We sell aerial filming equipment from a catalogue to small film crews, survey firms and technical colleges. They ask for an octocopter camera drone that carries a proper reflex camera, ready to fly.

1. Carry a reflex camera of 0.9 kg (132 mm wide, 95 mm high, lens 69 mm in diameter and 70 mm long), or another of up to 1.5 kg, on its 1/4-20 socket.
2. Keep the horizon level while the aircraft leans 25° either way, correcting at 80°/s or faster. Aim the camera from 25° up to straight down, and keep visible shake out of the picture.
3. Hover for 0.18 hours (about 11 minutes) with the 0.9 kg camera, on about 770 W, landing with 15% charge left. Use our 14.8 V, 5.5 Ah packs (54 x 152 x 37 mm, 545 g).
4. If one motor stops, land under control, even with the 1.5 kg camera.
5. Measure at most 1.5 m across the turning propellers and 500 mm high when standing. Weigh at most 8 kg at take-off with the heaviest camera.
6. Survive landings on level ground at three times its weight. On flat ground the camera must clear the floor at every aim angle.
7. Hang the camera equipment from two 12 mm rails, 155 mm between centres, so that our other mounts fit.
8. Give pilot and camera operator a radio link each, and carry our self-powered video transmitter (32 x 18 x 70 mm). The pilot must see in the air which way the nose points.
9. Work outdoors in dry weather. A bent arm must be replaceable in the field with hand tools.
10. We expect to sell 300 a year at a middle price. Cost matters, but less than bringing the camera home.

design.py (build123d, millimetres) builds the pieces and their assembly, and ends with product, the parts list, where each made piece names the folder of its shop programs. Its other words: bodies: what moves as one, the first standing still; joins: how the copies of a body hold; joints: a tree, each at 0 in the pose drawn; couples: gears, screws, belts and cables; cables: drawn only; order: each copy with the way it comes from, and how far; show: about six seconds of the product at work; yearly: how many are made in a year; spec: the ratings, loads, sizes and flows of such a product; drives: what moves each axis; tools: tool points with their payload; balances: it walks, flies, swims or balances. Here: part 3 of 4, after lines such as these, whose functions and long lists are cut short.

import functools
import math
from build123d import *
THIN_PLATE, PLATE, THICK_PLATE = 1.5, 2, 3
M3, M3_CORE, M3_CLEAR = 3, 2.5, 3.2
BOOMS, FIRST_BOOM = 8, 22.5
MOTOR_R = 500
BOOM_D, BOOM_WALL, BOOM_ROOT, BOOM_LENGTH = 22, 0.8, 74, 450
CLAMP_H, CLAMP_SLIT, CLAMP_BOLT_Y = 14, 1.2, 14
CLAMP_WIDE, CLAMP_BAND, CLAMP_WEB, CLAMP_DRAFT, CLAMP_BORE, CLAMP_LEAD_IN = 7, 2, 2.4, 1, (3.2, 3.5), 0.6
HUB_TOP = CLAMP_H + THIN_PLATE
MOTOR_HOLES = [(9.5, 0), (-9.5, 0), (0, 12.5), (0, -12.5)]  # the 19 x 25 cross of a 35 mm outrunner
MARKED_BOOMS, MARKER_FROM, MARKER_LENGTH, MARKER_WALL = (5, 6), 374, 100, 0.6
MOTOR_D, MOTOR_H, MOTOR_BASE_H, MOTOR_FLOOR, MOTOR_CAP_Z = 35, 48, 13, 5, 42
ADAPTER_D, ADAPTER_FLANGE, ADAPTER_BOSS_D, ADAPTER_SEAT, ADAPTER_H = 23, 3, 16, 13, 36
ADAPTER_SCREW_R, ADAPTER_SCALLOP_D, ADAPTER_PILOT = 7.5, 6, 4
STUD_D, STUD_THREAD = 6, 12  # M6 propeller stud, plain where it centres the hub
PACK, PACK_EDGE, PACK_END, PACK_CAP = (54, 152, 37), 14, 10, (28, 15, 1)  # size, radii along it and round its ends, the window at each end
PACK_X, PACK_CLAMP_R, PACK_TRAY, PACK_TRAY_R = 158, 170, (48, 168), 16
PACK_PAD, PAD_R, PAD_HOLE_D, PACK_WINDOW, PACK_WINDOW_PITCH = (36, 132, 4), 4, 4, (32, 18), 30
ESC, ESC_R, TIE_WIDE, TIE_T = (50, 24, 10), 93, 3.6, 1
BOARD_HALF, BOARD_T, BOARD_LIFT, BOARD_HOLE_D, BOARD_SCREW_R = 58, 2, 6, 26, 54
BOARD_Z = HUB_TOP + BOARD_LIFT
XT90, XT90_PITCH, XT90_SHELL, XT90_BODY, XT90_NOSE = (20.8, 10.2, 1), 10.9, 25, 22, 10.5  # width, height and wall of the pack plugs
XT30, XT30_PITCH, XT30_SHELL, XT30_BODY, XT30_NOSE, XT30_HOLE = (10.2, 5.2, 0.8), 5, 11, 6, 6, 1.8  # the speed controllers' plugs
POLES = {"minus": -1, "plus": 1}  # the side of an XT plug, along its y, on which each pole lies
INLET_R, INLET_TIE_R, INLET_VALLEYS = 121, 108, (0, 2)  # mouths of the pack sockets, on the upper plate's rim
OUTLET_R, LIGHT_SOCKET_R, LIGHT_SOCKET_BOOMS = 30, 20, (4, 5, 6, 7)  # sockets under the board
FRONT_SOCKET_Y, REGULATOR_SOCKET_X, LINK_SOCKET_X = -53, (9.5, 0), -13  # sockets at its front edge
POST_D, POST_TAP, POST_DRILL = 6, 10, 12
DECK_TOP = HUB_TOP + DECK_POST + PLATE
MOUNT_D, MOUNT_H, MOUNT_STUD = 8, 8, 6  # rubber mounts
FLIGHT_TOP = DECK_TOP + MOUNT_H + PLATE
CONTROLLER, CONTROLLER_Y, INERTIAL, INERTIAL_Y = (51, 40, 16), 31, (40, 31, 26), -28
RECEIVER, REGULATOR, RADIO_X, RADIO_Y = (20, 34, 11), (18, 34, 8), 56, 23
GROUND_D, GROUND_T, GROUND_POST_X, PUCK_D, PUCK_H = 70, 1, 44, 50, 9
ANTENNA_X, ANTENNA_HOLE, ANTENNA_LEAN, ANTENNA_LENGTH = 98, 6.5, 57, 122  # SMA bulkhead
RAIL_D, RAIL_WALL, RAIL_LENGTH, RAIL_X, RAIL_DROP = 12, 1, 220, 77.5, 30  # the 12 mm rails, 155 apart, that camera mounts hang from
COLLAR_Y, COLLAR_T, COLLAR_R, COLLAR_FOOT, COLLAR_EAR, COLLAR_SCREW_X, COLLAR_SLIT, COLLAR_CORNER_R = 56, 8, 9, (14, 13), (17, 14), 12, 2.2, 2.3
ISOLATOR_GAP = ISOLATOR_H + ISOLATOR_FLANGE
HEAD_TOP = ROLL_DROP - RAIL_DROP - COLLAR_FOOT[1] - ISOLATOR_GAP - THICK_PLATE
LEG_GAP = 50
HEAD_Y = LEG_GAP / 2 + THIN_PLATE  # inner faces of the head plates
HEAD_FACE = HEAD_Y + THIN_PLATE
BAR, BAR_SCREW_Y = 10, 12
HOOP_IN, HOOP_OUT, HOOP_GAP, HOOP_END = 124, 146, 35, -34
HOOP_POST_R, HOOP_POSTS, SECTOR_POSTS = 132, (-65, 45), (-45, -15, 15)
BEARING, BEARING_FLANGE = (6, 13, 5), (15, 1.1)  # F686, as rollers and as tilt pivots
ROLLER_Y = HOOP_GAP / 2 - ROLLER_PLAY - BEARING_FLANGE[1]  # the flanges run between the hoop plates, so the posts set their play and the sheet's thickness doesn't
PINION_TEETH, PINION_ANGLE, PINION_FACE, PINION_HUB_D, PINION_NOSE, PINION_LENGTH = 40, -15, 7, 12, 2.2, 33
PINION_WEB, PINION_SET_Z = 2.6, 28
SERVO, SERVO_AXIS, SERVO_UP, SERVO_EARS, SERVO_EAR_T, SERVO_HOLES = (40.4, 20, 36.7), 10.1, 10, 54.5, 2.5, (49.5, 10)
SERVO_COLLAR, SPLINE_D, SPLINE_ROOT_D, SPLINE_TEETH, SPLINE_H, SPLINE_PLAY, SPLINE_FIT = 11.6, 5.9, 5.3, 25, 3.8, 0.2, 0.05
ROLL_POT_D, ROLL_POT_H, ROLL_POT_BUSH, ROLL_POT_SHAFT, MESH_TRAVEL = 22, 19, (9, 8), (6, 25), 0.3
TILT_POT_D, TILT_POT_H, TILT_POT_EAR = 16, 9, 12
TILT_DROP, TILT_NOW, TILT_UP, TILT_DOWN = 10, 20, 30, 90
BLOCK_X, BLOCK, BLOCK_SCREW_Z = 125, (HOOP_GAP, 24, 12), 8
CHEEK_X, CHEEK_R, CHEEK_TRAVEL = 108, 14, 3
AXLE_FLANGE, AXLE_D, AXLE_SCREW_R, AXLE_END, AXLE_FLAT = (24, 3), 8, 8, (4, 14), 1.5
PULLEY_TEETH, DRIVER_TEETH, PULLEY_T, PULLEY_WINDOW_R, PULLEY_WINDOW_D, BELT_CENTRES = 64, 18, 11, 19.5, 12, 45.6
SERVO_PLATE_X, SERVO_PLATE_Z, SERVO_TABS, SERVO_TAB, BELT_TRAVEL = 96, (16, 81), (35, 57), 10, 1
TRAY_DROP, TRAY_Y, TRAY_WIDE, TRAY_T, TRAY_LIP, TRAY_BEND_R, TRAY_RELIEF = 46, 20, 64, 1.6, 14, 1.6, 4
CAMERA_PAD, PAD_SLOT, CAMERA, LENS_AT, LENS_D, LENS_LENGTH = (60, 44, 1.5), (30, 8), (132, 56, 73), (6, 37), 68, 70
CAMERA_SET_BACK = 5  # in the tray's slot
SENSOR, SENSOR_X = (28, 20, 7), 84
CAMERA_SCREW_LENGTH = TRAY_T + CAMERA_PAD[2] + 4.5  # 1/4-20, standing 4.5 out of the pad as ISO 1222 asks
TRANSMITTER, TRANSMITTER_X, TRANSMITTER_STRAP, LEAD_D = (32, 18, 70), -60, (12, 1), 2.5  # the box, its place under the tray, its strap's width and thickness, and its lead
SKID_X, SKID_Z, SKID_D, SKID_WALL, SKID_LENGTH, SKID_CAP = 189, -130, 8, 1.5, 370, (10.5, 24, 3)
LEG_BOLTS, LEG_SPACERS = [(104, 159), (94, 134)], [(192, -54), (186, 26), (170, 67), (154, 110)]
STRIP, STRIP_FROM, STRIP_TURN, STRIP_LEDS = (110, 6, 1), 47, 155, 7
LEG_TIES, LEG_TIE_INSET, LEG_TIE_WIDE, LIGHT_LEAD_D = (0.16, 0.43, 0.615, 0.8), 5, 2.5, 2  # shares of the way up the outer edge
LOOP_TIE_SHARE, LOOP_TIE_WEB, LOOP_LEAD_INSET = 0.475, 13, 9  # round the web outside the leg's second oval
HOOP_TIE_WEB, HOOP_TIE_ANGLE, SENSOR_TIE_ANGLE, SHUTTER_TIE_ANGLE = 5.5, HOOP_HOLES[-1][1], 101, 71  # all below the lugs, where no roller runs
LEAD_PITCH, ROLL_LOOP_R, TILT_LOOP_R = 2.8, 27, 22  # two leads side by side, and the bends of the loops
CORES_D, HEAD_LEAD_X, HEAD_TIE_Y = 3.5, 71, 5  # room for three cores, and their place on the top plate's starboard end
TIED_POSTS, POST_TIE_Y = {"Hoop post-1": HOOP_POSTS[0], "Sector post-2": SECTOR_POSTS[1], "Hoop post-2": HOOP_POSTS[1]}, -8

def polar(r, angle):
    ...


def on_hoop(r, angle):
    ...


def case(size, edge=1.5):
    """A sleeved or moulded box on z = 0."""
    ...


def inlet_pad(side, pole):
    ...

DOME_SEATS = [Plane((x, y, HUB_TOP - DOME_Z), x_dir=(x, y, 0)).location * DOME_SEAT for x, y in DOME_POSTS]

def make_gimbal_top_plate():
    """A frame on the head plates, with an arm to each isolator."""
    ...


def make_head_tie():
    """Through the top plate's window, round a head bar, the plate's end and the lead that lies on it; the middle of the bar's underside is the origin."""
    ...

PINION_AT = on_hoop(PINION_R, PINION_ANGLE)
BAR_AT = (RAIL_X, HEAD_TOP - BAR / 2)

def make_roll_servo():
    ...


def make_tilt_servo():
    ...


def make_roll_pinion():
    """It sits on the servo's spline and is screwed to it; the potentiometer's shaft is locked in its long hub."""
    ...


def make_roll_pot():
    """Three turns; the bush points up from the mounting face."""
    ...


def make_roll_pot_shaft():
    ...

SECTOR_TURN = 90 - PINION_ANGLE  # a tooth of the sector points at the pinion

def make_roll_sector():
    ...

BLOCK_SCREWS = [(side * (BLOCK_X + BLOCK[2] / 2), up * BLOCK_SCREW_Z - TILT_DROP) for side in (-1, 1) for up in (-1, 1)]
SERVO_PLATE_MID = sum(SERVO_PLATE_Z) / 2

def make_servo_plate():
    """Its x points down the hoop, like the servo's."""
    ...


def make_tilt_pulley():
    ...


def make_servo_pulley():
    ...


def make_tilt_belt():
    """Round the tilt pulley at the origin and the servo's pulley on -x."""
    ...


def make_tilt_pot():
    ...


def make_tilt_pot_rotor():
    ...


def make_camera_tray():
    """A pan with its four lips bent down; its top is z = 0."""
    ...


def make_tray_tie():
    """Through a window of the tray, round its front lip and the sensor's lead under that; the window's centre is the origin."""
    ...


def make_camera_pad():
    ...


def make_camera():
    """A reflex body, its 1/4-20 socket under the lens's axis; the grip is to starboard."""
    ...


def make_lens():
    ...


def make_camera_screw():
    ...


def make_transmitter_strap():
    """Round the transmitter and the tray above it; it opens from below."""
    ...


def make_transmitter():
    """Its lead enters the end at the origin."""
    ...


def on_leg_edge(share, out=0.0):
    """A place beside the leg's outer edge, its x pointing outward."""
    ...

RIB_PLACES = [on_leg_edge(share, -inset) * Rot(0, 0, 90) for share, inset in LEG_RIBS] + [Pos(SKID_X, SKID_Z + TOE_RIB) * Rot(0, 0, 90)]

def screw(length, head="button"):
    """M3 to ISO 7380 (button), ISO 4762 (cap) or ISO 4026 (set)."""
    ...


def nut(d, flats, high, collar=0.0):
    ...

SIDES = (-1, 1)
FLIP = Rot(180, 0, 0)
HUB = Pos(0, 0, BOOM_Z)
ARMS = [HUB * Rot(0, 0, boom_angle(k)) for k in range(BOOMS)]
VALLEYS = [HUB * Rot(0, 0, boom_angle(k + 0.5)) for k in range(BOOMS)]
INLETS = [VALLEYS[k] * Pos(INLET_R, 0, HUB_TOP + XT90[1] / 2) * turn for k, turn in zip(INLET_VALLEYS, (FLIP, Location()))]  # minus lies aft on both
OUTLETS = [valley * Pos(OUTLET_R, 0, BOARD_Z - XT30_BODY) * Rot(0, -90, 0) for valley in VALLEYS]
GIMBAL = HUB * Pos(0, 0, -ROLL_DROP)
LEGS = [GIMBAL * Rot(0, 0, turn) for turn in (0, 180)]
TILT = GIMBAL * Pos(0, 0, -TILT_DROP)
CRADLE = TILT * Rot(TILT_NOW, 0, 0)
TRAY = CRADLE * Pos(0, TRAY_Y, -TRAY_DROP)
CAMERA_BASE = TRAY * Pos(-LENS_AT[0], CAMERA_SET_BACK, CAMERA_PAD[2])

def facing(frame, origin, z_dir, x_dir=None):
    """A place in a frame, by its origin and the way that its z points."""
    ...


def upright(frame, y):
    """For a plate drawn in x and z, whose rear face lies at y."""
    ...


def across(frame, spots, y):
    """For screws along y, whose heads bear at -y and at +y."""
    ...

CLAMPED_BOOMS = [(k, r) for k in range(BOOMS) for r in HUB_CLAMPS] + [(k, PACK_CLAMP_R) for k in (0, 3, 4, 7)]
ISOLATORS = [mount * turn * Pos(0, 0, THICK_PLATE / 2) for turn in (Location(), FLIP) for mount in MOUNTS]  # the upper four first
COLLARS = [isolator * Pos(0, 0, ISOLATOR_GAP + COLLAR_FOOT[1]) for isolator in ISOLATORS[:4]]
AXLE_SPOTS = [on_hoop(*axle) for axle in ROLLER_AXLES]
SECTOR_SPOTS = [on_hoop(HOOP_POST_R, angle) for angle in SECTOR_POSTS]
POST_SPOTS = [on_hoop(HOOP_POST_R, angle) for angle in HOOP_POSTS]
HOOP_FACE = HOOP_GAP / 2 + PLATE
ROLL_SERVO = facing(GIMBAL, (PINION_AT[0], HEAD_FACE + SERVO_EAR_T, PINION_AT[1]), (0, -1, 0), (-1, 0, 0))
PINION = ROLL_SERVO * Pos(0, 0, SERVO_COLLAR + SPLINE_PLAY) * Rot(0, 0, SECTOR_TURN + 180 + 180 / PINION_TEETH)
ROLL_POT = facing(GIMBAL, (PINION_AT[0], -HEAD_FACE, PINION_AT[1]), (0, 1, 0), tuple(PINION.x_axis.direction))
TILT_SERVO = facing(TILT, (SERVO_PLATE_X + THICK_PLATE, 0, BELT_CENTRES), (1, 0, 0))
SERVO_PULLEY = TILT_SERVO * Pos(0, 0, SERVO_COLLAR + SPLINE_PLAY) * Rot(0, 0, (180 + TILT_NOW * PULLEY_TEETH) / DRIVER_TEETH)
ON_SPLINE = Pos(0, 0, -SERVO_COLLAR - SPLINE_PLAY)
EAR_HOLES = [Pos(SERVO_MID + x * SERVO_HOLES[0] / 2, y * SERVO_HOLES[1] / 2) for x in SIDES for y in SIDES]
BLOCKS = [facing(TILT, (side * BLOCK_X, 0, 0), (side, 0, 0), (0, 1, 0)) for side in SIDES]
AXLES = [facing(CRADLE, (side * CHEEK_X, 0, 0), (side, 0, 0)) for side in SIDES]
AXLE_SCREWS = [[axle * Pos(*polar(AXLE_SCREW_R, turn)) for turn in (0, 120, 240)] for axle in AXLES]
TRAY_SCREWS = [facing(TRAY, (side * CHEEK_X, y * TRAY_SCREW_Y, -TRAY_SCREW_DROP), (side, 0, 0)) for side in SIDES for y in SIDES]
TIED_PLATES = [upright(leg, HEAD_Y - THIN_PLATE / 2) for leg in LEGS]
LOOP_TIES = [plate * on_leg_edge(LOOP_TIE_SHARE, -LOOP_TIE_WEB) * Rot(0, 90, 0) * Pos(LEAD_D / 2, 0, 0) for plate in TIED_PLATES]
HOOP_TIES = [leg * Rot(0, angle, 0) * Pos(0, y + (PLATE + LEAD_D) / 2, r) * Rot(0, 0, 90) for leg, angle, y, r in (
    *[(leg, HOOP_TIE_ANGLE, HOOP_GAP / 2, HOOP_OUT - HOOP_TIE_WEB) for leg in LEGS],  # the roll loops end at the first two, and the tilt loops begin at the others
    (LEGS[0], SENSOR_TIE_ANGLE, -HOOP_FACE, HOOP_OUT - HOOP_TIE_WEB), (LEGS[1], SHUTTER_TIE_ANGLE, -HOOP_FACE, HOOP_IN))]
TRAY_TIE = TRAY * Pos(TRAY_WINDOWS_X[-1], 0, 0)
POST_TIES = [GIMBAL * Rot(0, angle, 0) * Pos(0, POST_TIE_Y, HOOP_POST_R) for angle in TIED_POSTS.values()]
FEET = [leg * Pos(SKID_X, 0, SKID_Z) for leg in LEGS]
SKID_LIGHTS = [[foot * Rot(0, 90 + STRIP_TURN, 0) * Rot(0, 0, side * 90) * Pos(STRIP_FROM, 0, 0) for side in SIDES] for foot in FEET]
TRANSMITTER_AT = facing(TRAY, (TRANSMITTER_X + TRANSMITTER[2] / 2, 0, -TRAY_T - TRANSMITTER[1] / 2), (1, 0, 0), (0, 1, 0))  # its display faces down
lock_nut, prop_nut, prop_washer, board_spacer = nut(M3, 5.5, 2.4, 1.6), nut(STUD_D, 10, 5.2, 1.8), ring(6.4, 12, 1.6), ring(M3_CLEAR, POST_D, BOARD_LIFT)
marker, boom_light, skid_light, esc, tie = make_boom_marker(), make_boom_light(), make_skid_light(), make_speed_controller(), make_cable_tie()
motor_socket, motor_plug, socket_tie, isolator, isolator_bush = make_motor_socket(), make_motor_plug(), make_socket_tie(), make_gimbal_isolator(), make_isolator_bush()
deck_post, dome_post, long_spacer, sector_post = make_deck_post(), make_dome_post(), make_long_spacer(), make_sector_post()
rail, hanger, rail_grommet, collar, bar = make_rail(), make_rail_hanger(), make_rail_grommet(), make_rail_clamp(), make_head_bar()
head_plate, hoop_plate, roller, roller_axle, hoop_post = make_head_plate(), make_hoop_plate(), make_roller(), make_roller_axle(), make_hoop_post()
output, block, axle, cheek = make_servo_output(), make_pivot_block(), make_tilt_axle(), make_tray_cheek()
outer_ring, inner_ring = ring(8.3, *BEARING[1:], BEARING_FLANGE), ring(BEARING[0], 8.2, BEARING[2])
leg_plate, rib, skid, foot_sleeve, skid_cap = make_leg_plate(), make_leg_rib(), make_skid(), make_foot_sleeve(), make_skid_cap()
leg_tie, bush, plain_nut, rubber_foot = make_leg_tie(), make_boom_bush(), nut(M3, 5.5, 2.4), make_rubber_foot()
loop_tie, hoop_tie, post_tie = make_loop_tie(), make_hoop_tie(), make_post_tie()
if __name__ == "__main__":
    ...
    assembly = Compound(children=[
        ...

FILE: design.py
        *[place * Pos(COLLAR_SCREW_X, 0, -COLLAR_EAR[1] / 2) * FLIP * screw(12, "cap") for place in COLLARS],  # Pinch screw, thread lock
        *[place * isolator for place in ISOLATORS],  # Gimbal isolator
        *[place * isolator_bush for place in ISOLATORS],  # Isolator bush
        *[place * Pos(0, 0, ISOLATOR_GAP) * screw(25, "cap") for place in ISOLATORS[4:]],  # Isolator bolt, thread lock
        GIMBAL * Pos(0, 0, HEAD_TOP) * make_gimbal_top_plate(),  # Gimbal top plate-1
        *[leg * Pos(RAIL_X, side * BAR_SCREW_Y, HEAD_TOP + THICK_PLATE) * screw(10) for leg in LEGS for side in SIDES],  # Top plate screw, thread lock
        *[upright(leg, HEAD_FACE) * head_plate for leg in LEGS],  # Head plate
        *[leg * Pos(BAR_AT[0], 0, BAR_AT[1]) * bar for leg in LEGS],  # Head bar
        *[place * screw(10) for place in across(GIMBAL, [(side * x, z) for side in SIDES for x, z in (BAR_AT, *LEG_BOLTS)], HEAD_FACE)],  # Head screw, thread lock
        *[facing(GIMBAL, (x, 0, z), (0, 1, 0)) * roller_axle for x, z in AXLE_SPOTS],  # Roller axle
        *[place * roller for place in across(GIMBAL, AXLE_SPOTS, ROLLER_Y)],  # Roller bearing
        *[place * screw(10) for place in across(GIMBAL, AXLE_SPOTS, HEAD_FACE)],  # Roller screw, thread lock
        ROLL_SERVO * make_roll_servo(),  # Roll servo-1
        PINION * ON_SPLINE * output,  # Roll servo output-1
        *[ROLL_SERVO * hole * FLIP * screw(10) for hole in EAR_HOLES],  # Roll servo screw
        *[ROLL_SERVO * hole * Pos(0, 0, SERVO_EAR_T + THIN_PLATE) * lock_nut for hole in EAR_HOLES],  # Roll servo nut
        PINION * make_roll_pinion(),  # Roll pinion-1
        *[place * Pos(0, 0, SERVO_COLLAR + SPLINE_H + PINION_WEB) * screw(8, "cap") for place in (ROLL_SERVO, TILT_SERVO)],  # Spline screw, thread lock
        facing(PINION, (ROLL_POT_SHAFT[0] / 2 + 3.5, 0, PINION_SET_Z), (1, 0, 0)) * screw(4, "set"),  # Pinion set screw, thread lock-1
        ROLL_POT * make_roll_pot(),  # Roll potentiometer-1
        ROLL_POT * make_roll_pot_shaft(),  # Roll potentiometer shaft-1
        ROLL_POT * Pos(0, 0, THIN_PLATE) * nut(ROLL_POT_BUSH[0], 12, 2),  # Potentiometer nut, thread lock-1

        *[upright(GIMBAL, y) * hoop_plate for y in (-HOOP_GAP / 2, HOOP_FACE)],  # Hoop plate
        upright(GIMBAL, HOOP_GAP / 2) * Rot(0, 0, SECTOR_TURN) * make_roll_sector(),  # Roll sector-1
        *[facing(GIMBAL, (x, -HOOP_GAP / 2, z), (0, 1, 0)) * sector_post for x, z in SECTOR_SPOTS],  # Sector post
        *[facing(GIMBAL, (x, -HOOP_GAP / 2, z), (0, 1, 0)) * hoop_post for x, z in POST_SPOTS],  # Hoop post
        *[place * screw(8) for place in across(GIMBAL, SECTOR_SPOTS, HOOP_FACE)[:3] + across(GIMBAL, POST_SPOTS + BLOCK_SCREWS, HOOP_FACE)],  # Hoop screw, thread lock
        *[place * screw(16) for place in across(GIMBAL, SECTOR_SPOTS, HOOP_FACE)[3:]],  # Sector screw, thread lock
        *[place * block for place in BLOCKS],  # Pivot block
        *[place * Pos(0, 0, -BEARING_FLANGE[1]) * outer_ring for place in BLOCKS],  # Pivot bearing outer ring
        *[place * Pos(0, 0, -BEARING_FLANGE[1]) * inner_ring for place in BLOCKS],  # Pivot bearing inner ring
        facing(GIMBAL, (SERVO_PLATE_X, 0, SERVO_PLATE_MID), (1, 0, 0)) * make_servo_plate(),  # Servo plate-1
        TILT_SERVO * make_tilt_servo(),  # Tilt servo-1
        SERVO_PULLEY * ON_SPLINE * output,  # Tilt servo output-1
        *[TILT_SERVO * hole * Pos(0, 0, SERVO_EAR_T) * screw(10) for hole in EAR_HOLES],  # Tilt servo screw
        *[TILT_SERVO * hole * Pos(0, 0, -THICK_PLATE) * FLIP * lock_nut for hole in EAR_HOLES],  # Tilt servo nut
        SERVO_PULLEY * make_servo_pulley(),  # Servo pulley-1
        facing(TILT, (CHEEK_X + THICK_PLATE + 1, 0, 0), (1, 0, 0)) * make_tilt_belt(),  # Tilt belt-1
        BLOCKS[0] * Pos(0, 0, BLOCK[2]) * make_tilt_pot(),  # Tilt potentiometer-1
        AXLES[0] * Pos(0, 0, BLOCK_X + BLOCK[2] - CHEEK_X) * make_tilt_pot_rotor(),  # Tilt potentiometer rotor-1
        *[BLOCKS[0] * Pos(side * TILT_POT_EAR, 0, BLOCK[2] + 2) * screw(8) for side in SIDES],  # Potentiometer screw, thread lock

        *[place * axle for place in AXLES],  # Tilt axle
        *[facing(CRADLE, (x, 0, 0), (1, 0, 0)) * cheek for x in (-CHEEK_X - THICK_PLATE, CHEEK_X)],  # Tray cheek
        AXLES[1] * Pos(0, 0, THICK_PLATE) * make_tilt_pulley(),  # Tilt pulley-1
        *[place * Pos(0, 0, -AXLE_FLANGE[1]) * FLIP * screw(12) for places in AXLE_SCREWS for place in places],  # Axle screw, thread lock
        *[place * Pos(0, 0, THICK_PLATE) * lock_nut for place in AXLE_SCREWS[0]],  # Axle nut
        TRAY * make_camera_tray(),  # Camera tray-1
        *[place * Pos(0, 0, THICK_PLATE) * screw(10) for place in TRAY_SCREWS],  # Tray screw
        *[place * Pos(0, 0, -TRAY_T) * FLIP * lock_nut for place in TRAY_SCREWS],  # Tray nut
        facing(TRAY, (TRANSMITTER_X, 0, 0), (0, 0, -1), (0, 1, 0)) * make_transmitter_strap(),  # Transmitter strap-1
        TRAY * make_camera_pad(),  # Camera pad-1
        CAMERA_BASE * make_camera(),  # Camera-1
        facing(CAMERA_BASE, (LENS_AT[0], -CAMERA[1] / 2 - 2, LENS_AT[1]), (0, -1, 0)) * make_lens(),  # Lens-1
        TRAY * Pos(0, CAMERA_SET_BACK, -TRAY_T) * FLIP * make_camera_screw(),  # Camera screw-1
        TRAY * Pos(SENSOR_X, 19, 0) * case(SENSOR),  # Tray sensor-1
        TRANSMITTER_AT * make_transmitter(),  # Video transmitter-1

        *[upright(leg, y) * leg_plate for leg in LEGS for y in (-LEG_GAP / 2, HEAD_Y)],  # Leg plate
        *[upright(leg, 0) * place * Rot(90, 0, 0) * Pos(0, 0, -PLATE / 2) * rib for leg in LEGS for place in RIB_PLACES],  # Leg rib
        *[facing(leg, (x, -LEG_GAP / 2, z), (0, 1, 0)) * long_spacer for leg in LEGS for x, z in LEG_BOLTS + LEG_SPACERS],  # Long spacer
        *[place * screw(8) for leg in LEGS for place in across(leg, LEG_SPACERS, HEAD_Y)],  # Leg screw, thread lock
        *[frame * on_leg_edge(share, 1 - LEG_TIE_INSET) * Rot(0, 90, 0) * leg_tie for frame in TIED_PLATES for share in LEG_TIES],  # Leg tie
        *[place * loop_tie for place in LOOP_TIES],  # Loop tie
        *[place * hoop_tie for place in HOOP_TIES],  # Hoop tie
        TRAY_TIE * make_tray_tie(),  # Tray tie-1
        *[place * post_tie for place in POST_TIES],  # Post tie
        GIMBAL * Pos(-RAIL_X, HEAD_TIE_Y, HEAD_TOP - BAR) * make_head_tie(),  # Head tie-1
        *[foot * Rot(90, 0, 0) * foot_sleeve for foot in FEET],  # Foot sleeve
        *[facing(foot, (SKID_D / 2 + 4, 0, 0), (1, 0, 0)) * screw(4, "set") for foot in FEET],  # Foot set screw, thread lock
        *[foot * Rot(0, 0, 90) * Pos(-SKID_LENGTH / 2, 0, 0) * skid for foot in FEET],  # Skid
        *[place * rubber_foot for foot in FEET for place in across(foot, [(0, 0)], HEAD_Y)],  # Rubber foot
        *[place * skid_cap for foot in FEET for place in across(foot, [(0, 0)], SKID_LENGTH / 2)],  # Skid cap
        *[place * skid_light for place in SKID_LIGHTS[0]],  # Port light
        *[place * skid_light for place in SKID_LIGHTS[1]],  # Starboard light
    ])


# ---------------------------------------------------------------- cables


def run(body, frame, *points, bend=0, onto=None):
    """Corner points of a cable, given in a frame and moving with a body. A loop's corners have a wider bend, and its bight leads onto another body."""
    return [((body, onto or body), (frame * Pos(*point)).position, bend) for point in points]


def cable(d, finish, *runs):
    """A cable along corner points, each corner rounded to its bend, to four diameters or to what its neighbours leave."""
    bodies, points, bends = zip(*(corner for part in runs for corner in part))
    legs = [b - a for a, b in zip(points, points[1:])]
    ways = [leg.normalized() for leg in legs]
    wanted = [0] + [(bend or 4 * d) * math.tan(math.radians(a.get_angle(b)) / 2) for a, b, bend in zip(ways, ways[1:], bends[1:])] + [0]
    shares = [min(1, 0.98 * leg.length / max(a + b, 1e-6)) for leg, a, b in zip(legs, wanted, wanted[1:])]
    through = [(bodies[0][0], points[0], ways[0])]
    for i in range(1, len(legs)):
        back = wanted[i] * min(shares[i - 1], shares[i])
        through.append((bodies[i][0], points[i] - ways[i - 1] * back, ways[i - 1]))
        if back > 1e-3:
            through.append((bodies[i][1], points[i] + ways[i] * back, ways[i]))
    through.append((bodies[-1][1], points[-1], ways[-1]))
    return {"d": d, "finish": finish, "through": [[body, [round(v, 2) for v in point], [round(v, 3) for v in way]] for body, point, way in through]}


def cores(colours, *runs, d=1.1):
    """A lead of thin cores that lie side by side."""
    shifts = [Vector(1, 1, 1) * 0.7 * d * (n - (len(colours) - 1) / 2) for n in range(len(colours))]
    return [cable(d, f"{colour} plastic", [(body, point + shift, bend) for part in runs for body, point, bend in part]) for colour, shift in zip(colours, shifts)]


def fixed(frame, *points):
    return run("frame", frame, *points)


ESC_IN, ESC_OUT, ESC_LEAD_Z = ESC_R - ESC[0] / 2, ESC_R + ESC[0] / 2, CLAMP_H - ESC[2] / 2
PORT_Y, PORT_LOW, PORT_HIGH = CONTROLLER_Y - CONTROLLER[1] / 2, FLIGHT_TOP + 5, FLIGHT_TOP + 11
BOARD_TOP, OVER_HEAD = BOARD_Z + BOARD_T, HEAD_TOP + 10
WIRE = {"minus": "black plastic", "plus": "red plastic"}
SUPPLY_CORE_D, TWO_CORES, THREE_CORES = 1.6, ("black", "red"), ("black", "red", "grey")


def boom_cables(k):
    """Three phase wires from the speed controller through the boom, its two supply leads to their plug, and its signal lead."""
    arm, valley, tip = ARMS[k], VALLEYS[k], MOTOR_R + 30
    phases = [cable(3, "#1f8a48 plastic", fixed(valley, (ESC_OUT, y, ESC_LEAD_Z), (ESC_OUT + 11, y, ESC_LEAD_Z), (ESC_OUT + 11, y, -10.5), (49, y, -10.5)),
                    fixed(arm, (48, -y, z), (BOOM_ROOT + 20, -y, z), (MOTOR_R - 40, -y, -2), (tip, -y, -2), (tip, -y, HUB_TOP + 5.5), (MOTOR_R + MOTOR_D / 2 + 0.5, -y, HUB_TOP + 5.5)))
              for y, z in ((-3.3, 6), (0, 2), (3.3, -2))]
    supply = [cable(3, WIRE[pole], fixed(valley * Pos(0, side * XT30_PITCH / 2), (ESC_IN, 0, ESC_LEAD_Z), (ESC_IN - 12, 0, ESC_LEAD_Z), (OUTLET_R + 15, 0, -6), (OUTLET_R, 0, -6)),
                    fixed(OUTLETS[k], (-XT30_SHELL, side * XT30_PITCH / 2, 0))) for pole, side in POLES.items()]
    port = 4 * (3.5 - (k + 0.5 if k < 4 else 7 - k))
    signal = cores(("black", "white"), fixed(valley, (ESC_IN, 9, ESC_LEAD_Z), (OUTLET_R - 4, 9, ESC_LEAD_Z), (10, 0, ESC_LEAD_Z), (10, 0, BOARD_TOP + 5)),
                   fixed(HUB, (port, 4, DECK_TOP - 3), (port, 4, PORT_LOW), (port, PORT_Y, PORT_LOW)))
    return phases + supply + signal


def pack_cables(side, inlet, valley):
    """Each pole runs from the pack to its side of the plug, and from the same side of the socket to its hole in the board."""
    made, level, arch, middle = [], HUB_TOP + XT90[1] / 2, BOARD_TOP + 18, CLAMP_H + PLATE + PACK_PAD[2] + PACK[2] / 2
    for pole, y in ((pole, way * XT90_PITCH / 2) for pole, way in POLES.items()):
        made += [cable(5.5, WIRE[pole], fixed(HUB, (side * (PACK_X - y), PACK[1] / 2 - PACK_CAP[2], middle), (side * (PACK_X - y), 122 - y, middle)),
                       fixed(inlet, (XT90_BODY + 28 - 0.4 * y, y, 0), (XT90_BODY, y, 0))),
                 cable(5.5, WIRE[pole], fixed(inlet, (-XT90_SHELL, y, 0), (-XT90_SHELL - 10, y, 0)),
                       fixed(valley, (INLET_R - XT90_SHELL - 10 - arch + level, -side * y, arch)), fixed(HUB, (*inlet_pad(side, pole), arch), (*inlet_pad(side, pole), BOARD_TOP)))]
    return made


def deck_cables():
    made = []
    for side, socket_x in zip((1, -1), REGULATOR_SOCKET_X):
        x, level = side * RADIO_X, DECK_TOP + REGULATOR[2] / 2
        made += [*cores(TWO_CORES, fixed(HUB, (socket_x, FRONT_SOCKET_Y, BOARD_TOP), (socket_x, FRONT_SOCKET_Y, BOARD_TOP + 16), (side * 22, -61, BOARD_TOP + 16),
                                        (side * 42, -61, BOARD_TOP + 16), (x, -62, level), (x, -RADIO_Y - REGULATOR[1] / 2, level)), d=SUPPLY_CORE_D),
                 *cores(TWO_CORES, fixed(HUB, (x, -RADIO_Y + REGULATOR[1] / 2, level), (x, 1.5, level), (x, 1.5, PORT_HIGH), (side * 42, 18, PORT_HIGH), (side * CONTROLLER[0] / 2, 18, PORT_HIGH)),
                        d=SUPPLY_CORE_D),
                 *cores(THREE_CORES, fixed(HUB, (x, 30, DECK_TOP + RECEIVER[2]), (x, 30, PORT_HIGH), (side * CONTROLLER[0] / 2, 30, PORT_HIGH)))]
    rear, puck = CONTROLLER_Y + CONTROLLER[1] / 2, DECK_TOP + LEG_GAP + GROUND_T + 3
    return made + [
        cable(2, "black plastic", fixed(HUB, (-16, INERTIAL_Y + INERTIAL[1] / 2, PORT_HIGH + 2), (-16, PORT_Y, PORT_HIGH + 2))),
        cable(2, "black plastic", fixed(HUB, (0, PUCK_D / 2, puck), (0, rear + 8, puck), (0, rear + 8, PORT_HIGH), (0, rear, PORT_HIGH))),
        cable(2, "grey plastic", fixed(HUB, (LINK_SOCKET_X, FRONT_SOCKET_Y, BOARD_TOP), (LINK_SOCKET_X, FRONT_SOCKET_Y, BOARD_TOP + 15), (-19, -2, BOARD_TOP + 15), (-19, -2, PORT_LOW), (-19, PORT_Y, PORT_LOW))),
        cable(1.8, "black plastic", fixed(HUB, (RADIO_X + RECEIVER[0] / 2, 16, DECK_TOP + 5), (82, 16, DECK_TOP + 5), (82, 16, DECK_TOP - 16), (ANTENNA_X, 0, DECK_TOP - 16), (ANTENNA_X, 0, DECK_TOP - 8)))]


def down_the_hub(x, y):
    """From a port of the flight controller through deck, board and centre plates to the top of the gimbal."""
    return fixed(HUB, (2 * x, PORT_Y, PORT_HIGH), (2 * x, y, PORT_HIGH), (2 * x, y, DECK_TOP - 3), (x, y, BOARD_TOP + 4)) + fixed(GIMBAL, (x, y, OVER_HEAD))


def in_hoop_tie(n, *along, lane=0, bend=0):
    """Points on the line of a lead through a hoop tie; its lane lies so far inward of the tie's middle."""
    return run("hoop", HOOP_TIES[n], *[(PLATE / 2, y, HOOP_TIE_WEB / 2 - lane) for y in along], bend=bend)


def roll_loop(n, lane):
    """Over the head, out through the leg's top oval and down to its loop tie. From there the lead hangs free in a U, which rolls up and down as the hoop turns, and rises into the hoop tie."""
    leg, tie, bend = LEGS[n], LOOP_TIES[n] * Pos(THIN_PLATE / 2, 0, LOOP_TIE_WEB - LOOP_LEAD_INSET + lane), ROLL_LOOP_R + lane
    return [*fixed(leg * Pos(lane, 0, lane), (112, -lane, OVER_HEAD), (126, 10, 128), (138, 38, 116), (174, 38, 108)), *fixed(tie, (1, 24, 0), (0, 0, 0)),
            *run("frame", tie, (1, -48, 0), bend=bend), *run("frame", leg, (177 - lane / 2, 38, -86 - 3.5 * lane), bend=bend, onto="hoop"),
            *in_hoop_tie(n, -32, lane=lane, bend=bend), *in_hoop_tie(n, 0, 4, lane=lane)]


def sensor_loop():
    """Through the hoop to its front plate and down to the tie under the port pivot. From there the lead hangs free round the tray's end, and runs along the tilt axis into the tray tie."""
    lip = TRAY_TIE * Pos(0, (LEAD_D - TRAY_WIDE) / 2, -TRAY_LIP - LEAD_D / 2)
    return [*run("hoop", GIMBAL, (125, 23, 45), (121, 4, 60), (142, (LEAD_D - HOOP_GAP) / 2, 48)), *in_hoop_tie(2, 6, 0, -4),
            *run("tray", lip, (79, -23, -31), (14, 0, 0), bend=TILT_LOOP_R), *run("tray", lip, (0, 0, 0), (-14, 0, 0), (-14, 19, 0))]


def shutter_loop():
    """Through the hoop to the tie on its rear plate. From there the lead stands free in an arch to the camera."""
    return [*run("hoop", LEGS[1], (130, 22, 39)), *in_hoop_tie(3, -14, 0, 3, lane=LEAD_PITCH / 2),
            *run("hoop", GIMBAL, (-105, 13, 73), (-68, 4, 73), bend=TILT_LOOP_R)]


def gimbal_cables():
    px, pz = PINION_AT
    servo_y, servo_end, pot_end = HEAD_FACE + 24, px - SERVO_AXIS, -HEAD_FACE - ROLL_POT_H
    tilt_lead = (SERVO_PLATE_X - 9, BELT_CENTRES - TILT_DROP - SERVO_AXIS)
    on_plate = HEAD_TOP + THICK_PLATE + CORES_D / 2
    over = [on_hoop(HOOP_POST_R + (POST_D + CORES_D) / 2, angle) for angle in sorted(HOOP_POSTS + SECTOR_POSTS)]
    return [
        *cores(THREE_CORES, down_the_hub(-2, 2), fixed(GIMBAL, (-20, 58, OVER_HEAD), (servo_end - 12, 58, OVER_HEAD - 10), (servo_end - 12, servo_y, pz + 3), (servo_end, servo_y, pz + 3))),
        *cores(THREE_CORES, fixed(GIMBAL, (px, pot_end, pz), (px, pot_end - 7, pz), (px - 14, pot_end + 2, on_plate),
                                  (-HEAD_LEAD_X, -BAR_SCREW_Y, on_plate), (-HEAD_LEAD_X, BAR_SCREW_Y, on_plate),
                                  (servo_end - 8, servo_y - 16, on_plate), (servo_end - 8, servo_y, pz - 3), (servo_end, servo_y, pz - 3))),
        *cores(THREE_CORES, down_the_hub(2, 2), roll_loop(0, -LEAD_PITCH / 2),
               run("hoop", GIMBAL, (129, 21.5, 49), (122, 13.5, 57), (106, 13.5, 85.5), (87, 13.5, 85.5), (87, 13.5, 13), (tilt_lead[0], 3, 13), (tilt_lead[0], 3, tilt_lead[1]))),
        *cores(THREE_CORES, run("hoop", GIMBAL, (-BLOCK_X - BLOCK[2] - 6, 0, TILT_POT_D / 2 - TILT_DROP), (-BLOCK_X - BLOCK[2] - 6, 0, 20), *[(x, POST_TIE_Y, z) for x, z in over],
                                (102, POST_TIE_Y, 92), (91, -13.5, 82), (91, -13.5, 11), (tilt_lead[0], -5, 11), (tilt_lead[0], -5, tilt_lead[1]))),
        cable(LEAD_D, "black plastic", down_the_hub(5, -2), roll_loop(0, LEAD_PITCH / 2), sensor_loop(),
              run("tray", TRAY_TIE, (0, 0, -TRAY_LIP), (0, 0, 13)), run("tray", TRAY, (SENSOR_X, 19, 22), (SENSOR_X, 19, SENSOR[2]))),
        cable(LEAD_D, "black plastic", down_the_hub(-5, -2), roll_loop(1, LEAD_PITCH / 2), shutter_loop(), run("tray", CAMERA_BASE, (-56, 2, CAMERA[2]))),
        cable(LEAD_D, "black plastic", run("tray", CAMERA_BASE, (CAMERA[0] / 2, 0, 30)), run("tray", TRAY, (70, -6, 30)),
              run("tray", TRANSMITTER_AT, (-6, 0, 95), (-6, 0, 0)))]


def light_cables():
    made, strip_top = [], SKID_D / 2 + STRIP[2] + 0.2
    for leg, plate, lights, k in zip(LEGS, TIED_PLATES, SKID_LIGHTS, (7, 4)):
        edge = [on_leg_edge(n / 16, LIGHT_LEAD_D / 2 + 0.2).position for n in range(16, 0, -1)]
        made += [*cores(TWO_CORES, fixed(ARMS[k], (LIGHT_SOCKET_R, 0, BOARD_Z), (LIGHT_SOCKET_R, 0, -24)),
                        fixed(leg, (50, 14, OVER_HEAD - 2), (100, 22, OVER_HEAD - 2)), fixed(plate, *edge), fixed(leg, (SKID_X + 9, 32, SKID_Z + 11), (SKID_X - 12, 34, SKID_Z + 11)),
                        fixed(lights[1], (-8, 0, strip_top + 6), (0, 0, strip_top))),
                 *cores(TWO_CORES, fixed(lights[0], (0, 2, strip_top)), fixed(leg, *[(SKID_X - 11, side * (STRIP_FROM - 8), SKID_Z + 1) for side in SIDES]), fixed(lights[1], (0, -2, strip_top)))]
    for k in MARKED_BOOMS:
        end, under = MARKER_FROM + MARKER_LENGTH - 5, -BOOM_D / 2 - MARKER_WALL - STRIP[2]
        made.extend(cores(TWO_CORES, fixed(ARMS[k], (LIGHT_SOCKET_R, 0, BOARD_Z), (LIGHT_SOCKET_R, 0, -6.5), (MOTOR_R + 29, 0, -6.5), (MOTOR_R + 29, 0, -17.5),
                                           (end + 6, 0, -16), (end, 0, under))))
    return made


# ---------------------------------------------------------------- the product

def each(name, first, last=None):
    """The copies first to last of a piece; 1 to first, if there is no last."""
    return [f"{name}-{n}" for n in (range(1, first + 1) if last is None else range(first, last + 1))]


def made(folder, material, finish):
    return {"folder": folder, "material": material, "finish": finish}


def bought(name, finish, material, grams, *threads, **more):
    listed = [{"male": male, "d": d, "pitch": pitch, "from": list(start), "to": list(end)} for male, d, pitch, start, end in threads]
    return {"bought": name, "finish": finish, "material": material, "grams": grams, **({"threads": listed} if listed else {}), **more}


def standard(name, finish="black steel"):
    return {"bought": name, "finish": finish}


def put(copies, way=None, travel=40):
    return {"put": [copies] if isinstance(copies, str) else copies, **({"from": [round(v, 4) for v in way], "travel": travel} if way else {})}


def spot(place):
    return [round(v, 3) for v in place.position]


UP, DOWN, FORE, AFT, PORT, STARBOARD = (0, 0, 1), (0, 0, -1), (0, -1, 0), (0, 1, 0), (1, 0, 0), (-1, 0, 0)
CRADLE_UP = CRADLE.z_axis.direction
LAMINATE, ALUMINIUM, HARD_ALLOY, NYLON = "phenolic laminate", "aluminium 6061-T6", "aluminium 7075-T6", "PA6-GF30"
CARBON, ANODISED = "#16171a plastic", "black anodised"
OUTRUNNER = "brushless outrunner motor 2820, 620 KV, 14.8 V, 350 W, 24 A, 30 A peak, 12 teeth, 14 magnets"
SERVO_UNIT = "hobby servo standard, digital, metal gears, multi-turn with outside potentiometer, 6 V, 1.2 N m, 0.08 s per 60 deg"
LOW_SERVO_UNIT = "hobby servo low profile, digital, metal gears, multi-turn with outside potentiometer, 6 V, 1 N m, 0.08 s per 60 deg"
THREE_TURN, ONE_TURN, PIVOT_UNIT = "potentiometer 5 k, 3 turns, 6 mm shaft", "potentiometer 5 k, hollow shaft, flange mount", "flanged ball bearing F686ZZ 6 x 13 x 5"
REFLEX = "reflex camera with 18-55 mm lens and its own cell"
PROPELLER = "propeller 14 x 4.7 inch, {}, bore 6, balanced"
MOUNT_THREADS = (True, M3, 0.5, (0, 0, MOUNT_H), (0, 0, MOUNT_H + MOUNT_STUD)), (True, M3, 0.5, (0, 0, 0), (0, 0, -MOUNT_STUD))
SPLINE_THREAD = (False, M3, 0.5, (0, 0, SERVO_COLLAR + SPLINE_H), (0, 0, SERVO_COLLAR + SPLINE_H - 7))

SCREWS = {"ISO4762 M3x40": ["Hub bolt", "Post bolt, thread lock"], "ISO4032 M3": ["Damper nut, thread lock"],
          "ISO10511 M3": ["Hub nut", "Clamp nut", "Cup nut", "Board nut", "Roll servo nut", "Tilt servo nut", "Axle nut", "Tray nut"],
          "ISO7380 M3x6": ["Motor screw, thread lock"], "ISO4762 M3x25": ["Isolator bolt, thread lock"],
          "ISO7380 M3x8": ["Dome screw, nylon patch"] + [f"{use} screw, thread lock" for use in ("Deck", "Mast", "Hanger", "Hoop", "Potentiometer", "Leg")],
          "ISO7380 M3x10": ["Roll servo screw", "Tilt servo screw", "Tray screw"] + [f"{use} screw, thread lock" for use in ("Head", "Top plate", "Roller")],
          "ISO7380 M3x12": ["Axle screw, thread lock"], "ISO7380 M3x16": ["Board screw", "Sector screw, thread lock"], "ISO7380 M3x35": ["Battery tray bolt", "Cup bolt"],
          "ISO4762 M3x8": ["Adapter screw, thread lock", "Spline screw, thread lock"], "ISO4762 M3x12": ["Pinch screw, thread lock"],
          "ISO4026 M3x4": ["Pinion set screw, thread lock", "Foot set screw, thread lock"], "ISO7089 M6": ["Propeller washer"], "ISO7040 M6": ["Propeller nut"]}


def propeller_of(k):
    return f"{'Anticlockwise' if k % 2 else 'Clockwise'} propeller-{k // 2 + 1}"


def turning_parts(k):
    return [f"Motor {part}-{k + 1}" for part in ("rotor", "cap", "shaft", "circlip")]


def drive_group(k):
    n = k + 1
    return {"group": f"drive {n}", "steps": [
        put([f"Motor base-{n}", f"Motor stator-{n}", *each("Motor bearing", 2 * n - 1, 2 * n), *turning_parts(k)]), put(f"Motor plate-{n}", DOWN),
        put(each("Motor screw, thread lock", 4 * n - 3, 4 * n), DOWN), put(f"Propeller adapter-{n}", UP), put(each("Adapter screw, thread lock", 3 * n - 2, 3 * n), UP),
        put(f"Motor cup-{n}", DOWN), put(each("Cup bolt", 4 * n - 3, 4 * n), UP, 90), put(each("Cup nut", 4 * n - 3, 4 * n), DOWN)]}


def boom_group(k):
    """A boom with its clamps, which slide on from the root, and its two bushes."""
    n, out = k + 1, ARMS[k].x_axis.direction
    clamps = [put(f"Boom clamp-{m}", -out, r - BOOM_ROOT + 2 * CLAMP_WIDE) for m, (boom, r) in enumerate(CLAMPED_BOOMS, 1) if boom == k]
    return {"group": f"boom {n}", "steps": [put(f"Boom-{n}"), *clamps[::-1], put(f"Boom bush-{2 * n - 1}", -out), put(f"Boom bush-{2 * n}", out)]}


def leg_group(n):
    toward, away = (AFT, FORE) if n == 1 else (FORE, AFT)
    spacers, screws = len(LEG_BOLTS + LEG_SPACERS), len(LEG_SPACERS)
    return {"group": f"leg {n}", "steps": [
        put(f"Leg plate-{2 * n - 1}"), put([*each("Long spacer", 3 + spacers * (n - 1), 2 + spacers * n), *each("Leg rib", len(RIB_PLACES) * (n - 1) + 1, len(RIB_PLACES) * n), f"Head bar-{n}", f"Foot sleeve-{n}"], toward, 60),
        put(each("Leg screw, thread lock", screws * (2 * n - 2) + 1, screws * (2 * n - 1)), away), put(f"Leg plate-{2 * n}", toward),
        put(each("Leg screw, thread lock", screws * (2 * n - 1) + 1, screws * 2 * n), toward),
        put(f"Skid-{n}", toward, SKID_LENGTH), put(f"Foot set screw, thread lock-{n}", PORT if n == 1 else STARBOARD),
        put(f"Rubber foot-{2 * n - 1}", away, SKID_LENGTH / 2), put(f"Rubber foot-{2 * n}", toward, SKID_LENGTH / 2), put(f"Skid cap-{2 * n - 1}", away), put(f"Skid cap-{2 * n}", toward),
        put(each("Port light" if n == 1 else "Starboard light", 2), SKID_LIGHTS[n - 1][0].z_axis.direction),
        {"put": each("Leg tie", 4 * n - 3, 4 * n), "in_place": "tied"}]}


HOOP_SCREWS, FRONT_HOOP_SCREWS = each("Hoop screw, thread lock", 15), 9
ORDER = [
    put("Lower centre plate-1"),
    *[{"group": f"hanger {n}", "steps": [put(f"Rail hanger-{n}"), put(f"Rail grommet-{n}", AFT)]} for n in range(1, 5)],
    put([f"@hanger {n}" for n in range(1, 5)], DOWN), put(each("Hanger screw, thread lock", 8), UP),
    *[boom_group(k) for k in range(BOOMS)],
    # The bolts go in first, and guide the booms' clamps and the upper plate
    put(each("Hub bolt", 24) + each("Post bolt, thread lock", 8), DOWN, 50),
    put([f"@boom {k + 1}" for k in range(BOOMS)], UP, 50),
    {"group": "board", "steps": [put("Distribution board-1"), put(each("Motor socket", BOOMS), DOWN)]},
    {"group": "upper plate", "steps": [put("Upper centre plate-1"), put(each("Board screw", 4), DOWN), put(each("Board spacer", 4), UP), put("@board", UP), put(each("Board nut", 4), UP),
                                       put(each("Speed controller", BOOMS) + each("Motor plug", BOOMS), DOWN), put(each("Battery socket", 2), UP),
                                       {"put": each("Cable tie", BOOMS) + each("Socket tie", 2), "in_place": "tied"}]},
    put("@upper plate", UP), put(each("Hub nut", 24), UP), put(each("Deck post", 4) + each("Dome post", 4), UP),
    *[step for n, k in enumerate(MARKED_BOOMS, 1) for step in (put(f"Boom marker-{n}", ARMS[k].x_axis.direction, 160), put(f"Boom light-{n}", DOWN))],
    # Each drive slides onto its boom with the cup's bolts slack, is set upright and flush with the boom's end, and is pinched
    *[step for k, arm in enumerate(ARMS) for step in (drive_group(k), put(f"@drive {k + 1}", arm.x_axis.direction, 70))],
    put(each("Battery tray", 2), UP), put(each("Battery tray bolt", 8), UP), put(each("Clamp nut", 8), DOWN), put(each("Battery pad", 2), UP),
    {"group": "deck", "steps": [
        put("Deck-1"), put(each("Flight damper", 4) + each("Long spacer", 2), UP), put(each("Damper nut, thread lock", 4) + ["Mast screw, thread lock-1", "Mast screw, thread lock-3"], DOWN),
        put("Flight plate-1", UP, 60), put(each("Damper nut, thread lock", 5, 8), UP),
        put(["Flight controller-1", "Inertial unit-1", "Flight regulator-1", "Servo regulator-1", "Antenna-1", *each("Receiver", 2)], UP, 60), put("Antenna nut, thread lock-1", DOWN),
        put("Ground plane-1", UP), put(["Mast screw, thread lock-2", "Mast screw, thread lock-4", "Position receiver-1"], UP)]},
    put("@deck", UP), put(each("Deck screw, thread lock", 4), UP),

    *[{"group": f"pivot {n}", "steps": [put(f"Pivot block-{n}"), put([f"Pivot bearing outer ring-{n}", f"Pivot bearing inner ring-{n}"], way)]} for n, way in ((1, PORT), (2, STARBOARD))],
    {"group": "tilt drive", "steps": [put("Servo plate-1"), put(["Tilt servo-1", "Tilt servo output-1"], PORT), put(each("Tilt servo screw", 4), PORT), put(each("Tilt servo nut", 4), STARBOARD),
                                      put("Servo pulley-1", PORT), put("Spline screw, thread lock-2", PORT)]},
    {"group": "cradle", "steps": [put("Camera tray-1"), put("Tray cheek-1", STARBOARD), put("Tray cheek-2", PORT), put(each("Tray screw", 2), STARBOARD), put(each("Tray screw", 3, 4), PORT),
                                  put(each("Tray nut", 2), PORT, 10), put(each("Tray nut", 3, 4), STARBOARD, 10), put(["Camera pad-1", "Tray sensor-1"], CRADLE_UP)]},
    *[{"group": f"roller {n}", "steps": [put(f"Roller axle-{n}"), put(f"Roller bearing-{n}", FORE), put(f"Roller bearing-{n + 4}", AFT)]} for n in range(1, 5)],
    {"group": "roll drive", "steps": [put("Head plate-1"), put(["Roll servo-1", "Roll servo output-1"], AFT), put(each("Roll servo screw", 4), AFT), put(each("Roll servo nut", 4), FORE),
                                      put("Roll pinion-1", FORE), put("Spline screw, thread lock-1", FORE), put(["@roller 3", "@roller 4"], FORE), put(each("Roller screw, thread lock", 7, 8), AFT)]},
    {"group": "roll feedback", "steps": [put("Head plate-2"), put(["Roll potentiometer-1", "Roll potentiometer shaft-1"], FORE), put("Potentiometer nut, thread lock-1", AFT)]},
    leg_group(1), leg_group(2),
    {"group": "suspension", "steps": [put("Gimbal top plate-1"), *[put(each(part, *four), way) for part in ("Gimbal isolator", "Isolator bush") for four, way in (((1, 4), UP), ((5, 8), DOWN))],
                                      put(each("Rail clamp", 4), UP), put(each("Isolator bolt, thread lock", 4), DOWN)]},
    {"group": "gimbal", "steps": [
        put("Hoop plate-1"), put(["@pivot 1", "@pivot 2", "@tilt drive", *each("Hoop post", 2), *each("Sector post", 3)], AFT, 50), put(HOOP_SCREWS[:FRONT_HOOP_SCREWS], FORE),
        put("Roll sector-1", AFT), put("Hoop plate-2", AFT), put(HOOP_SCREWS[FRONT_HOOP_SCREWS:] + each("Sector screw, thread lock", 3), AFT),
        put("Tilt pulley-1", DOWN, 70), {"put": ["Tilt belt-1"], "in_place": "wound"}, put("@cradle", DOWN, 60), put("Tilt axle-1", PORT, 45), put("Tilt axle-2", STARBOARD, 45),
        put(each("Axle screw, thread lock", 3), PORT), put(each("Axle screw, thread lock", 4, 6), STARBOARD),
        *[{"put": [f"Axle nut-{n}"], "path": [[-6.5, 0, 0], [round(v, 1) for v in (place.position - AXLES[0].position) * 8]]} for n, place in enumerate(AXLE_SCREWS[0], 1)],
        put(["Tilt potentiometer-1", "Tilt potentiometer rotor-1"], STARBOARD), put(each("Potentiometer screw, thread lock", 2), STARBOARD),
        {"put": each("Post tie", len(POST_TIES)), "in_place": "tied"},
        # The rear head plate is set on the hoop with its outer rollers and pinion; each inner roller is lifted against the track and screwed to it
        put("@roll drive", (*on_hoop(1, PINION_ANGLE)[:1], 0, on_hoop(1, PINION_ANGLE)[1]), 80),
        *[step for n in (1, 2) for step in (put(f"@roller {n}", DOWN, 30), put(f"Roller screw, thread lock-{n + 4}", AFT))],
        put("@roll feedback", FORE), put(each("Roller screw, thread lock", 4), FORE), put("Pinion set screw, thread lock-1", PINION.x_axis.direction),
        put("@leg 1", PORT, 100), put("@leg 2", STARBOARD, 100), put(each("Head screw, thread lock", 6), FORE), put(each("Head screw, thread lock", 7, 12), AFT),
        put("@suspension", UP), put(each("Top plate screw, thread lock", 4), UP), {"put": ["Head tie-1"], "in_place": "tied"}]},
    put("@gimbal", DOWN, 60), put(each("Rail", 2), AFT, RAIL_LENGTH),
    *[{"put": each("Pinch screw, thread lock", n, n + 1), "path": [[0, 0, -45], [out, 0, 0]]} for n, out in ((1, 150), (3, -150))],

    # The strap passes under the camera, so it is threaded first
    put("Video transmitter-1", CRADLE_UP * -1), {"put": ["Transmitter strap-1"], "in_place": "tied"},
    put(["Camera-1", "Lens-1"], CRADLE.y_axis.direction * -1, 150), put("Camera screw-1", CRADLE_UP * -1),
    # The gimbal's leads are tied with the hoop centred, each loop measured off between its ties
    {"put": [*each("Loop tie", len(LOOP_TIES)), *each("Hoop tie", len(HOOP_TIES)), "Tray tie-1"], "in_place": "tied"},
    put("Dome-1", UP, 90), *[put(f"Dome screw, nylon patch-{n}", seat.z_axis.direction) for n, seat in enumerate(DOME_SEATS, 1)],
    put("Battery-1", PORT, 70), put("Battery-2", STARBOARD, 70), {"put": each("Battery strap", 4), "in_place": "tied"},
    put([propeller_of(k) for k in range(BOOMS)], UP), put(each("Propeller washer", BOOMS), UP), put(each("Propeller nut", BOOMS), UP),
    # The packs stay unplugged until the propellers are on
    *[put(f"Battery plug-{n}", inlet.x_axis.direction) for n, inlet in enumerate(INLETS, 1)]]

product = {
    "name": "Octocopter camera drone",
    "yearly": 300,
    "pieces": {
        "Lower centre plate": made("lower_centre_plate", HARD_ALLOY, ANODISED),
        "Upper centre plate": made("upper_centre_plate", HARD_ALLOY, ANODISED),
        "Boom": made("boom", HARD_ALLOY, ANODISED),
        "Boom clamp": made("boom_clamp", NYLON, "black plastic"),
        "Motor cup": made("motor_cup", NYLON, "black plastic"),
        "Motor plate": made("motor_plate", HARD_ALLOY, ANODISED),
        "Propeller adapter": {**made("propeller_adapter", ALUMINIUM, "aluminium"),
                              "threads": [{"male": True, "d": STUD_D, "pitch": 1, "from": [0, 0, ADAPTER_H], "to": [0, 0, ADAPTER_H - STUD_THREAD]}]},
        "Battery tray": made("battery_tray", LAMINATE, CARBON),
        "Battery pad": made("battery_pad", "foam", "black foam"),
        "Distribution board": made("distribution_board", "FR4", "green"),
        "Deck post": made("deck_post", ALUMINIUM, ANODISED),
        "Dome post": made("dome_post", ALUMINIUM, ANODISED),
        "Long spacer": made("long_spacer", ALUMINIUM, ANODISED),
        "Deck": made("deck", LAMINATE, CARBON),
        "Flight plate": made("flight_plate", LAMINATE, CARBON),
        "Ground plane": made("ground_plane", "aluminium 5052-H32", "aluminium"),
        "Dome": made("dome", "PC", "#2a2c30 plastic"),
        "Rail": made("rail", ALUMINIUM, ANODISED),
        "Rail hanger": made("rail_hanger", ALUMINIUM, ANODISED),
        "Rail clamp": made("rail_clamp", ALUMINIUM, ANODISED),
        "Gimbal top plate": made("gimbal_top_plate", HARD_ALLOY, ANODISED),
        "Head plate": made("head_plate", HARD_ALLOY, ANODISED),
        "Head bar": made("head_bar", ALUMINIUM, ANODISED),
        "Isolator bush": made("isolator_bush", ALUMINIUM, ANODISED),
        "Roller axle": made("roller_axle", ALUMINIUM, ANODISED),
        "Roll pinion": made("roll_pinion", ALUMINIUM, "aluminium"),
        "Roll sector": made("roll_sector", "acetal (POM)", "black plastic"),
        "Hoop plate": made("hoop_plate", HARD_ALLOY, ANODISED),
        "Hoop post": made("hoop_post", ALUMINIUM, ANODISED),
        "Sector post": made("sector_post", ALUMINIUM, ANODISED),
        "Pivot block": made("pivot_block", ALUMINIUM, ANODISED),
        "Servo plate": made("servo_plate", LAMINATE, CARBON),
        "Tilt axle": made("tilt_axle", ALUMINIUM, ANODISED),
        "Tilt pulley": made("tilt_pulley", ALUMINIUM, ANODISED),
        "Tray cheek": made("tray_cheek", LAMINATE, CARBON),
        "Camera tray": made("camera_tray", "aluminium 5052-H32", ANODISED),
        "Camera pad": made("camera_pad", "rubber EPDM", "black rubber"),
        "Leg plate": made("leg_plate", HARD_ALLOY, ANODISED),
        "Leg rib": made("leg_rib", LAMINATE, CARBON),
        "Foot sleeve": made("foot_sleeve", ALUMINIUM, ANODISED),
        "Skid": made("skid", HARD_ALLOY, ANODISED),

        "Motor base": bought(OUTRUNNER, "#b4702a paint", "aluminium", 16, *[(False, M3, 0.5, (x, y, 0), (x, y, MOTOR_FLOOR)) for x, y in MOTOR_HOLES]),
        "Motor stator": bought(OUTRUNNER, "copper", "copper on silicon steel", 52),
        "Motor bearing": bought(OUTRUNNER, "steel", "bearing steel", 1.8),
        "Motor rotor": bought(OUTRUNNER, "#1c1d24 paint", "steel with magnets", 36),
        "Motor cap": bought(OUTRUNNER, "#b4702a paint", "aluminium", 10, *[(False, M3, 0.5, (*polar(ADAPTER_SCREW_R, a), MOTOR_H), (*polar(ADAPTER_SCREW_R, a), MOTOR_CAP_Z)) for a in (0, 120, 240)]),
        "Motor shaft": bought(OUTRUNNER, "steel", "stainless steel", 7.5),
        "Motor circlip": bought(OUTRUNNER, "black steel", "spring steel", 0.1),
        "Clockwise propeller": bought(PROPELLER.format("clockwise"), "#26282c plastic", NYLON, 26),
        "Anticlockwise propeller": bought(PROPELLER.format("anticlockwise"), "#26282c plastic", NYLON, 26),
        "Boom bush": bought("open rubber bush for a 20.4 mm tube bore, 17.5 inside", "black rubber", "rubber EPDM", 0.8),
        "Boom marker": bought("heat-shrink sleeve 25 mm, adhesive-lined", "#1f9a48 plastic", "polyolefin", 4),
        "Boom light": bought("LED strip red, 4-cell 14.8 V 0.5 W, self-adhesive", "#b02028 plastic", "flexible board", 2),
        "Port light": bought("LED strip red, 6 mm, 4-cell 14.8 V 0.6 W, self-adhesive", "#7a2c2c plastic", "flexible board", 2),
        "Starboard light": bought("LED strip green, 6 mm, 4-cell 14.8 V 0.6 W, self-adhesive", "#22c050 plastic", "flexible board", 2),
        "Battery": bought("lithium polymer battery 4S 14.8 V 5.5 Ah 30C, with balance lead", "#27356e plastic", "lithium polymer cells", 545),
        "Battery strap": bought("hook-and-loop strap 20 x 250", "black fabric", "fabric", 4, flexible=True),
        "Battery socket": bought("connector XT90-M, cable socket, 90 A", "yellow plastic", "nylon and brass", 8),
        "Battery plug": bought("connector XT90-F, cable plug, 90 A", "yellow plastic", "nylon and brass", 8),
        "Motor socket": bought("connector XT30UPB-F, board socket, 30 A", "yellow plastic", "nylon and brass", 0.9),
        "Motor plug": bought("connector XT30U-M, cable plug, 30 A", "yellow plastic", "nylon and brass", 0.9),
        "Speed controller": bought("brushless speed controller 40 A, 2 to 6 cells, sleeved", "black plastic", "board in shrink sleeve", 26),
        "Cable tie": bought("cable tie 3.6 x 140, nylon, 180 N", "black plastic", "PA6", 0.5, flexible=True),
        "Socket tie": bought("cable tie 3.6 x 140, nylon, 180 N", "black plastic", "PA6", 0.5, flexible=True),
        **{name: bought("cable tie 2.5 x 100, nylon, 80 N", "black plastic", "PA6", 0.2, flexible=True) for name in ("Leg tie", "Loop tie", "Hoop tie", "Tray tie", "Post tie", "Head tie")},
        "Board spacer": bought("nylon spacer sleeve M3 x 6, outside 6", "white plastic", "PA6", 0.15),
        "Flight damper": bought("silicone gel mount 8 x 8 M3, two studs 6 mm, 1 N/mm", "black rubber", "silicone", 1.5, *MOUNT_THREADS),
        "Gimbal isolator": bought("silicone damping bush 15 x 7, neck 9, bore 6, 30 Shore, 20 N/mm", "black rubber", "silicone", 1.3),
        "Flight controller": bought("multirotor flight controller with gimbal outputs and barometer, 5 V 5 W", "grey anodised", "aluminium case", 42),
        "Inertial unit": bought("inertial sensor unit, three gyroscopes and accelerometers", "grey anodised", "aluminium case", 55),
        "Position receiver": bought("GPS and compass sensor puck", "white plastic", "ABS case", 24),
        "Receiver": bought("radio receiver 2.4 GHz, 8 channels, 5 V", "black plastic", "ABS case", 11),
        "Flight regulator": bought("switching regulator module, 2 to 6 cells to 5 V 3 A", "red plastic", "board in shrink sleeve", 10),
        "Servo regulator": bought("switching regulator module, 2 to 6 cells to 6 V 6 A", "blue plastic", "board in shrink sleeve", 12),
        "Antenna": bought("hinged whip antenna on SMA bulkhead", "black plastic", "TPE on brass", 8, (True, 6.35, 0.706, (0, 0, 0), (0, 0, -8))),
        "Antenna nut, thread lock": bought("SMA nut 1/4-36", "brass", "brass", 0.4, (False, 6.35, 0.706, (0, 0, 0), (0, 0, 2))),
        "Rail grommet": bought("rubber grommet for a 16 mm hole, 16 x 12, 6 mm panel", "black rubber", "rubber EPDM", 1.6),
        "Transmitter strap": bought("hook-and-loop strap 12 x 150, 1 thick", "black fabric", "fabric", 1.5, flexible=True),
        "Roller bearing": bought("flanged ball bearing F686-2RS 6 x 13 x 5", "steel", "bearing steel", 3),
        "Pivot bearing outer ring": bought(PIVOT_UNIT, "steel", "bearing steel", 2.2),
        "Pivot bearing inner ring": bought(PIVOT_UNIT, "steel", "bearing steel", 0.8),
        "Roll servo": bought(SERVO_UNIT, "black plastic", "PA6, glass-filled", 53),
        "Roll servo output": bought(SERVO_UNIT, "steel", "steel", 2, SPLINE_THREAD),
        "Tilt servo": bought(LOW_SERVO_UNIT, "black plastic", "PA6, glass-filled", 46),
        "Tilt servo output": bought(LOW_SERVO_UNIT, "steel", "steel", 2, SPLINE_THREAD),
        "Roll potentiometer": bought(THREE_TURN, "#23408c plastic", "PBT and brass", 14, (True, ROLL_POT_BUSH[0], 0.75, (0, 0, 0), (0, 0, ROLL_POT_BUSH[1]))),
        "Roll potentiometer shaft": bought(THREE_TURN, "steel", "stainless steel", 6),
        "Potentiometer nut, thread lock": bought("panel nut M9 x 0.75", "steel", "brass", 0.8, (False, ROLL_POT_BUSH[0], 0.75, (0, 0, 0), (0, 0, 2))),
        "Tilt potentiometer": bought(ONE_TURN, "black plastic", "PBT", 4),
        "Tilt potentiometer rotor": bought(ONE_TURN, "white plastic", "acetal", 0.4),
        "Servo pulley": bought("timing pulley HTD 3M, 18 teeth, 9 mm belt, flanged, for a 25-tooth servo spline", "aluminium", "aluminium", 5),
        "Tilt belt": bought("timing belt HTD 3M, 9 wide, endless, 225 long, 75 teeth", "black rubber", "rubber", 5, flexible=True),
        "Camera": bought(REFLEX, "#141416 plastic", "PC on aluminium", 620, (False, 6.35, 1.27, (LENS_AT[0], 0, 0), (LENS_AT[0], 0, 7))),
        "Lens": bought(REFLEX, "#141416 plastic", "PC and glass", 280),
        "Camera screw": bought("camera thumb screw 1/4-20, low head", "stainless steel", "stainless steel", 9, (True, 6.35, 1.27, (0, 0, 0), (0, 0, -CAMERA_SCREW_LENGTH))),
        "Tray sensor": bought("gimbal levelling sensor, inertial, 5 V", "black plastic", "ABS case", 6),
        "Video transmitter": bought("video transmitter 5.8 GHz with its own cell", "#24272e plastic", "ABS case", 45),
        "Skid cap": bought("rubber end cap for 8 mm tube, 10.5 x 24", "black rubber", "rubber EPDM", 1.2),
        "Rubber foot": bought("rubber skid ring for 8 mm tube, 15 x 8", "black rubber", "rubber EPDM", 1.2),
        **{name: standard(size) for size, names in SCREWS.items() for name in names}},
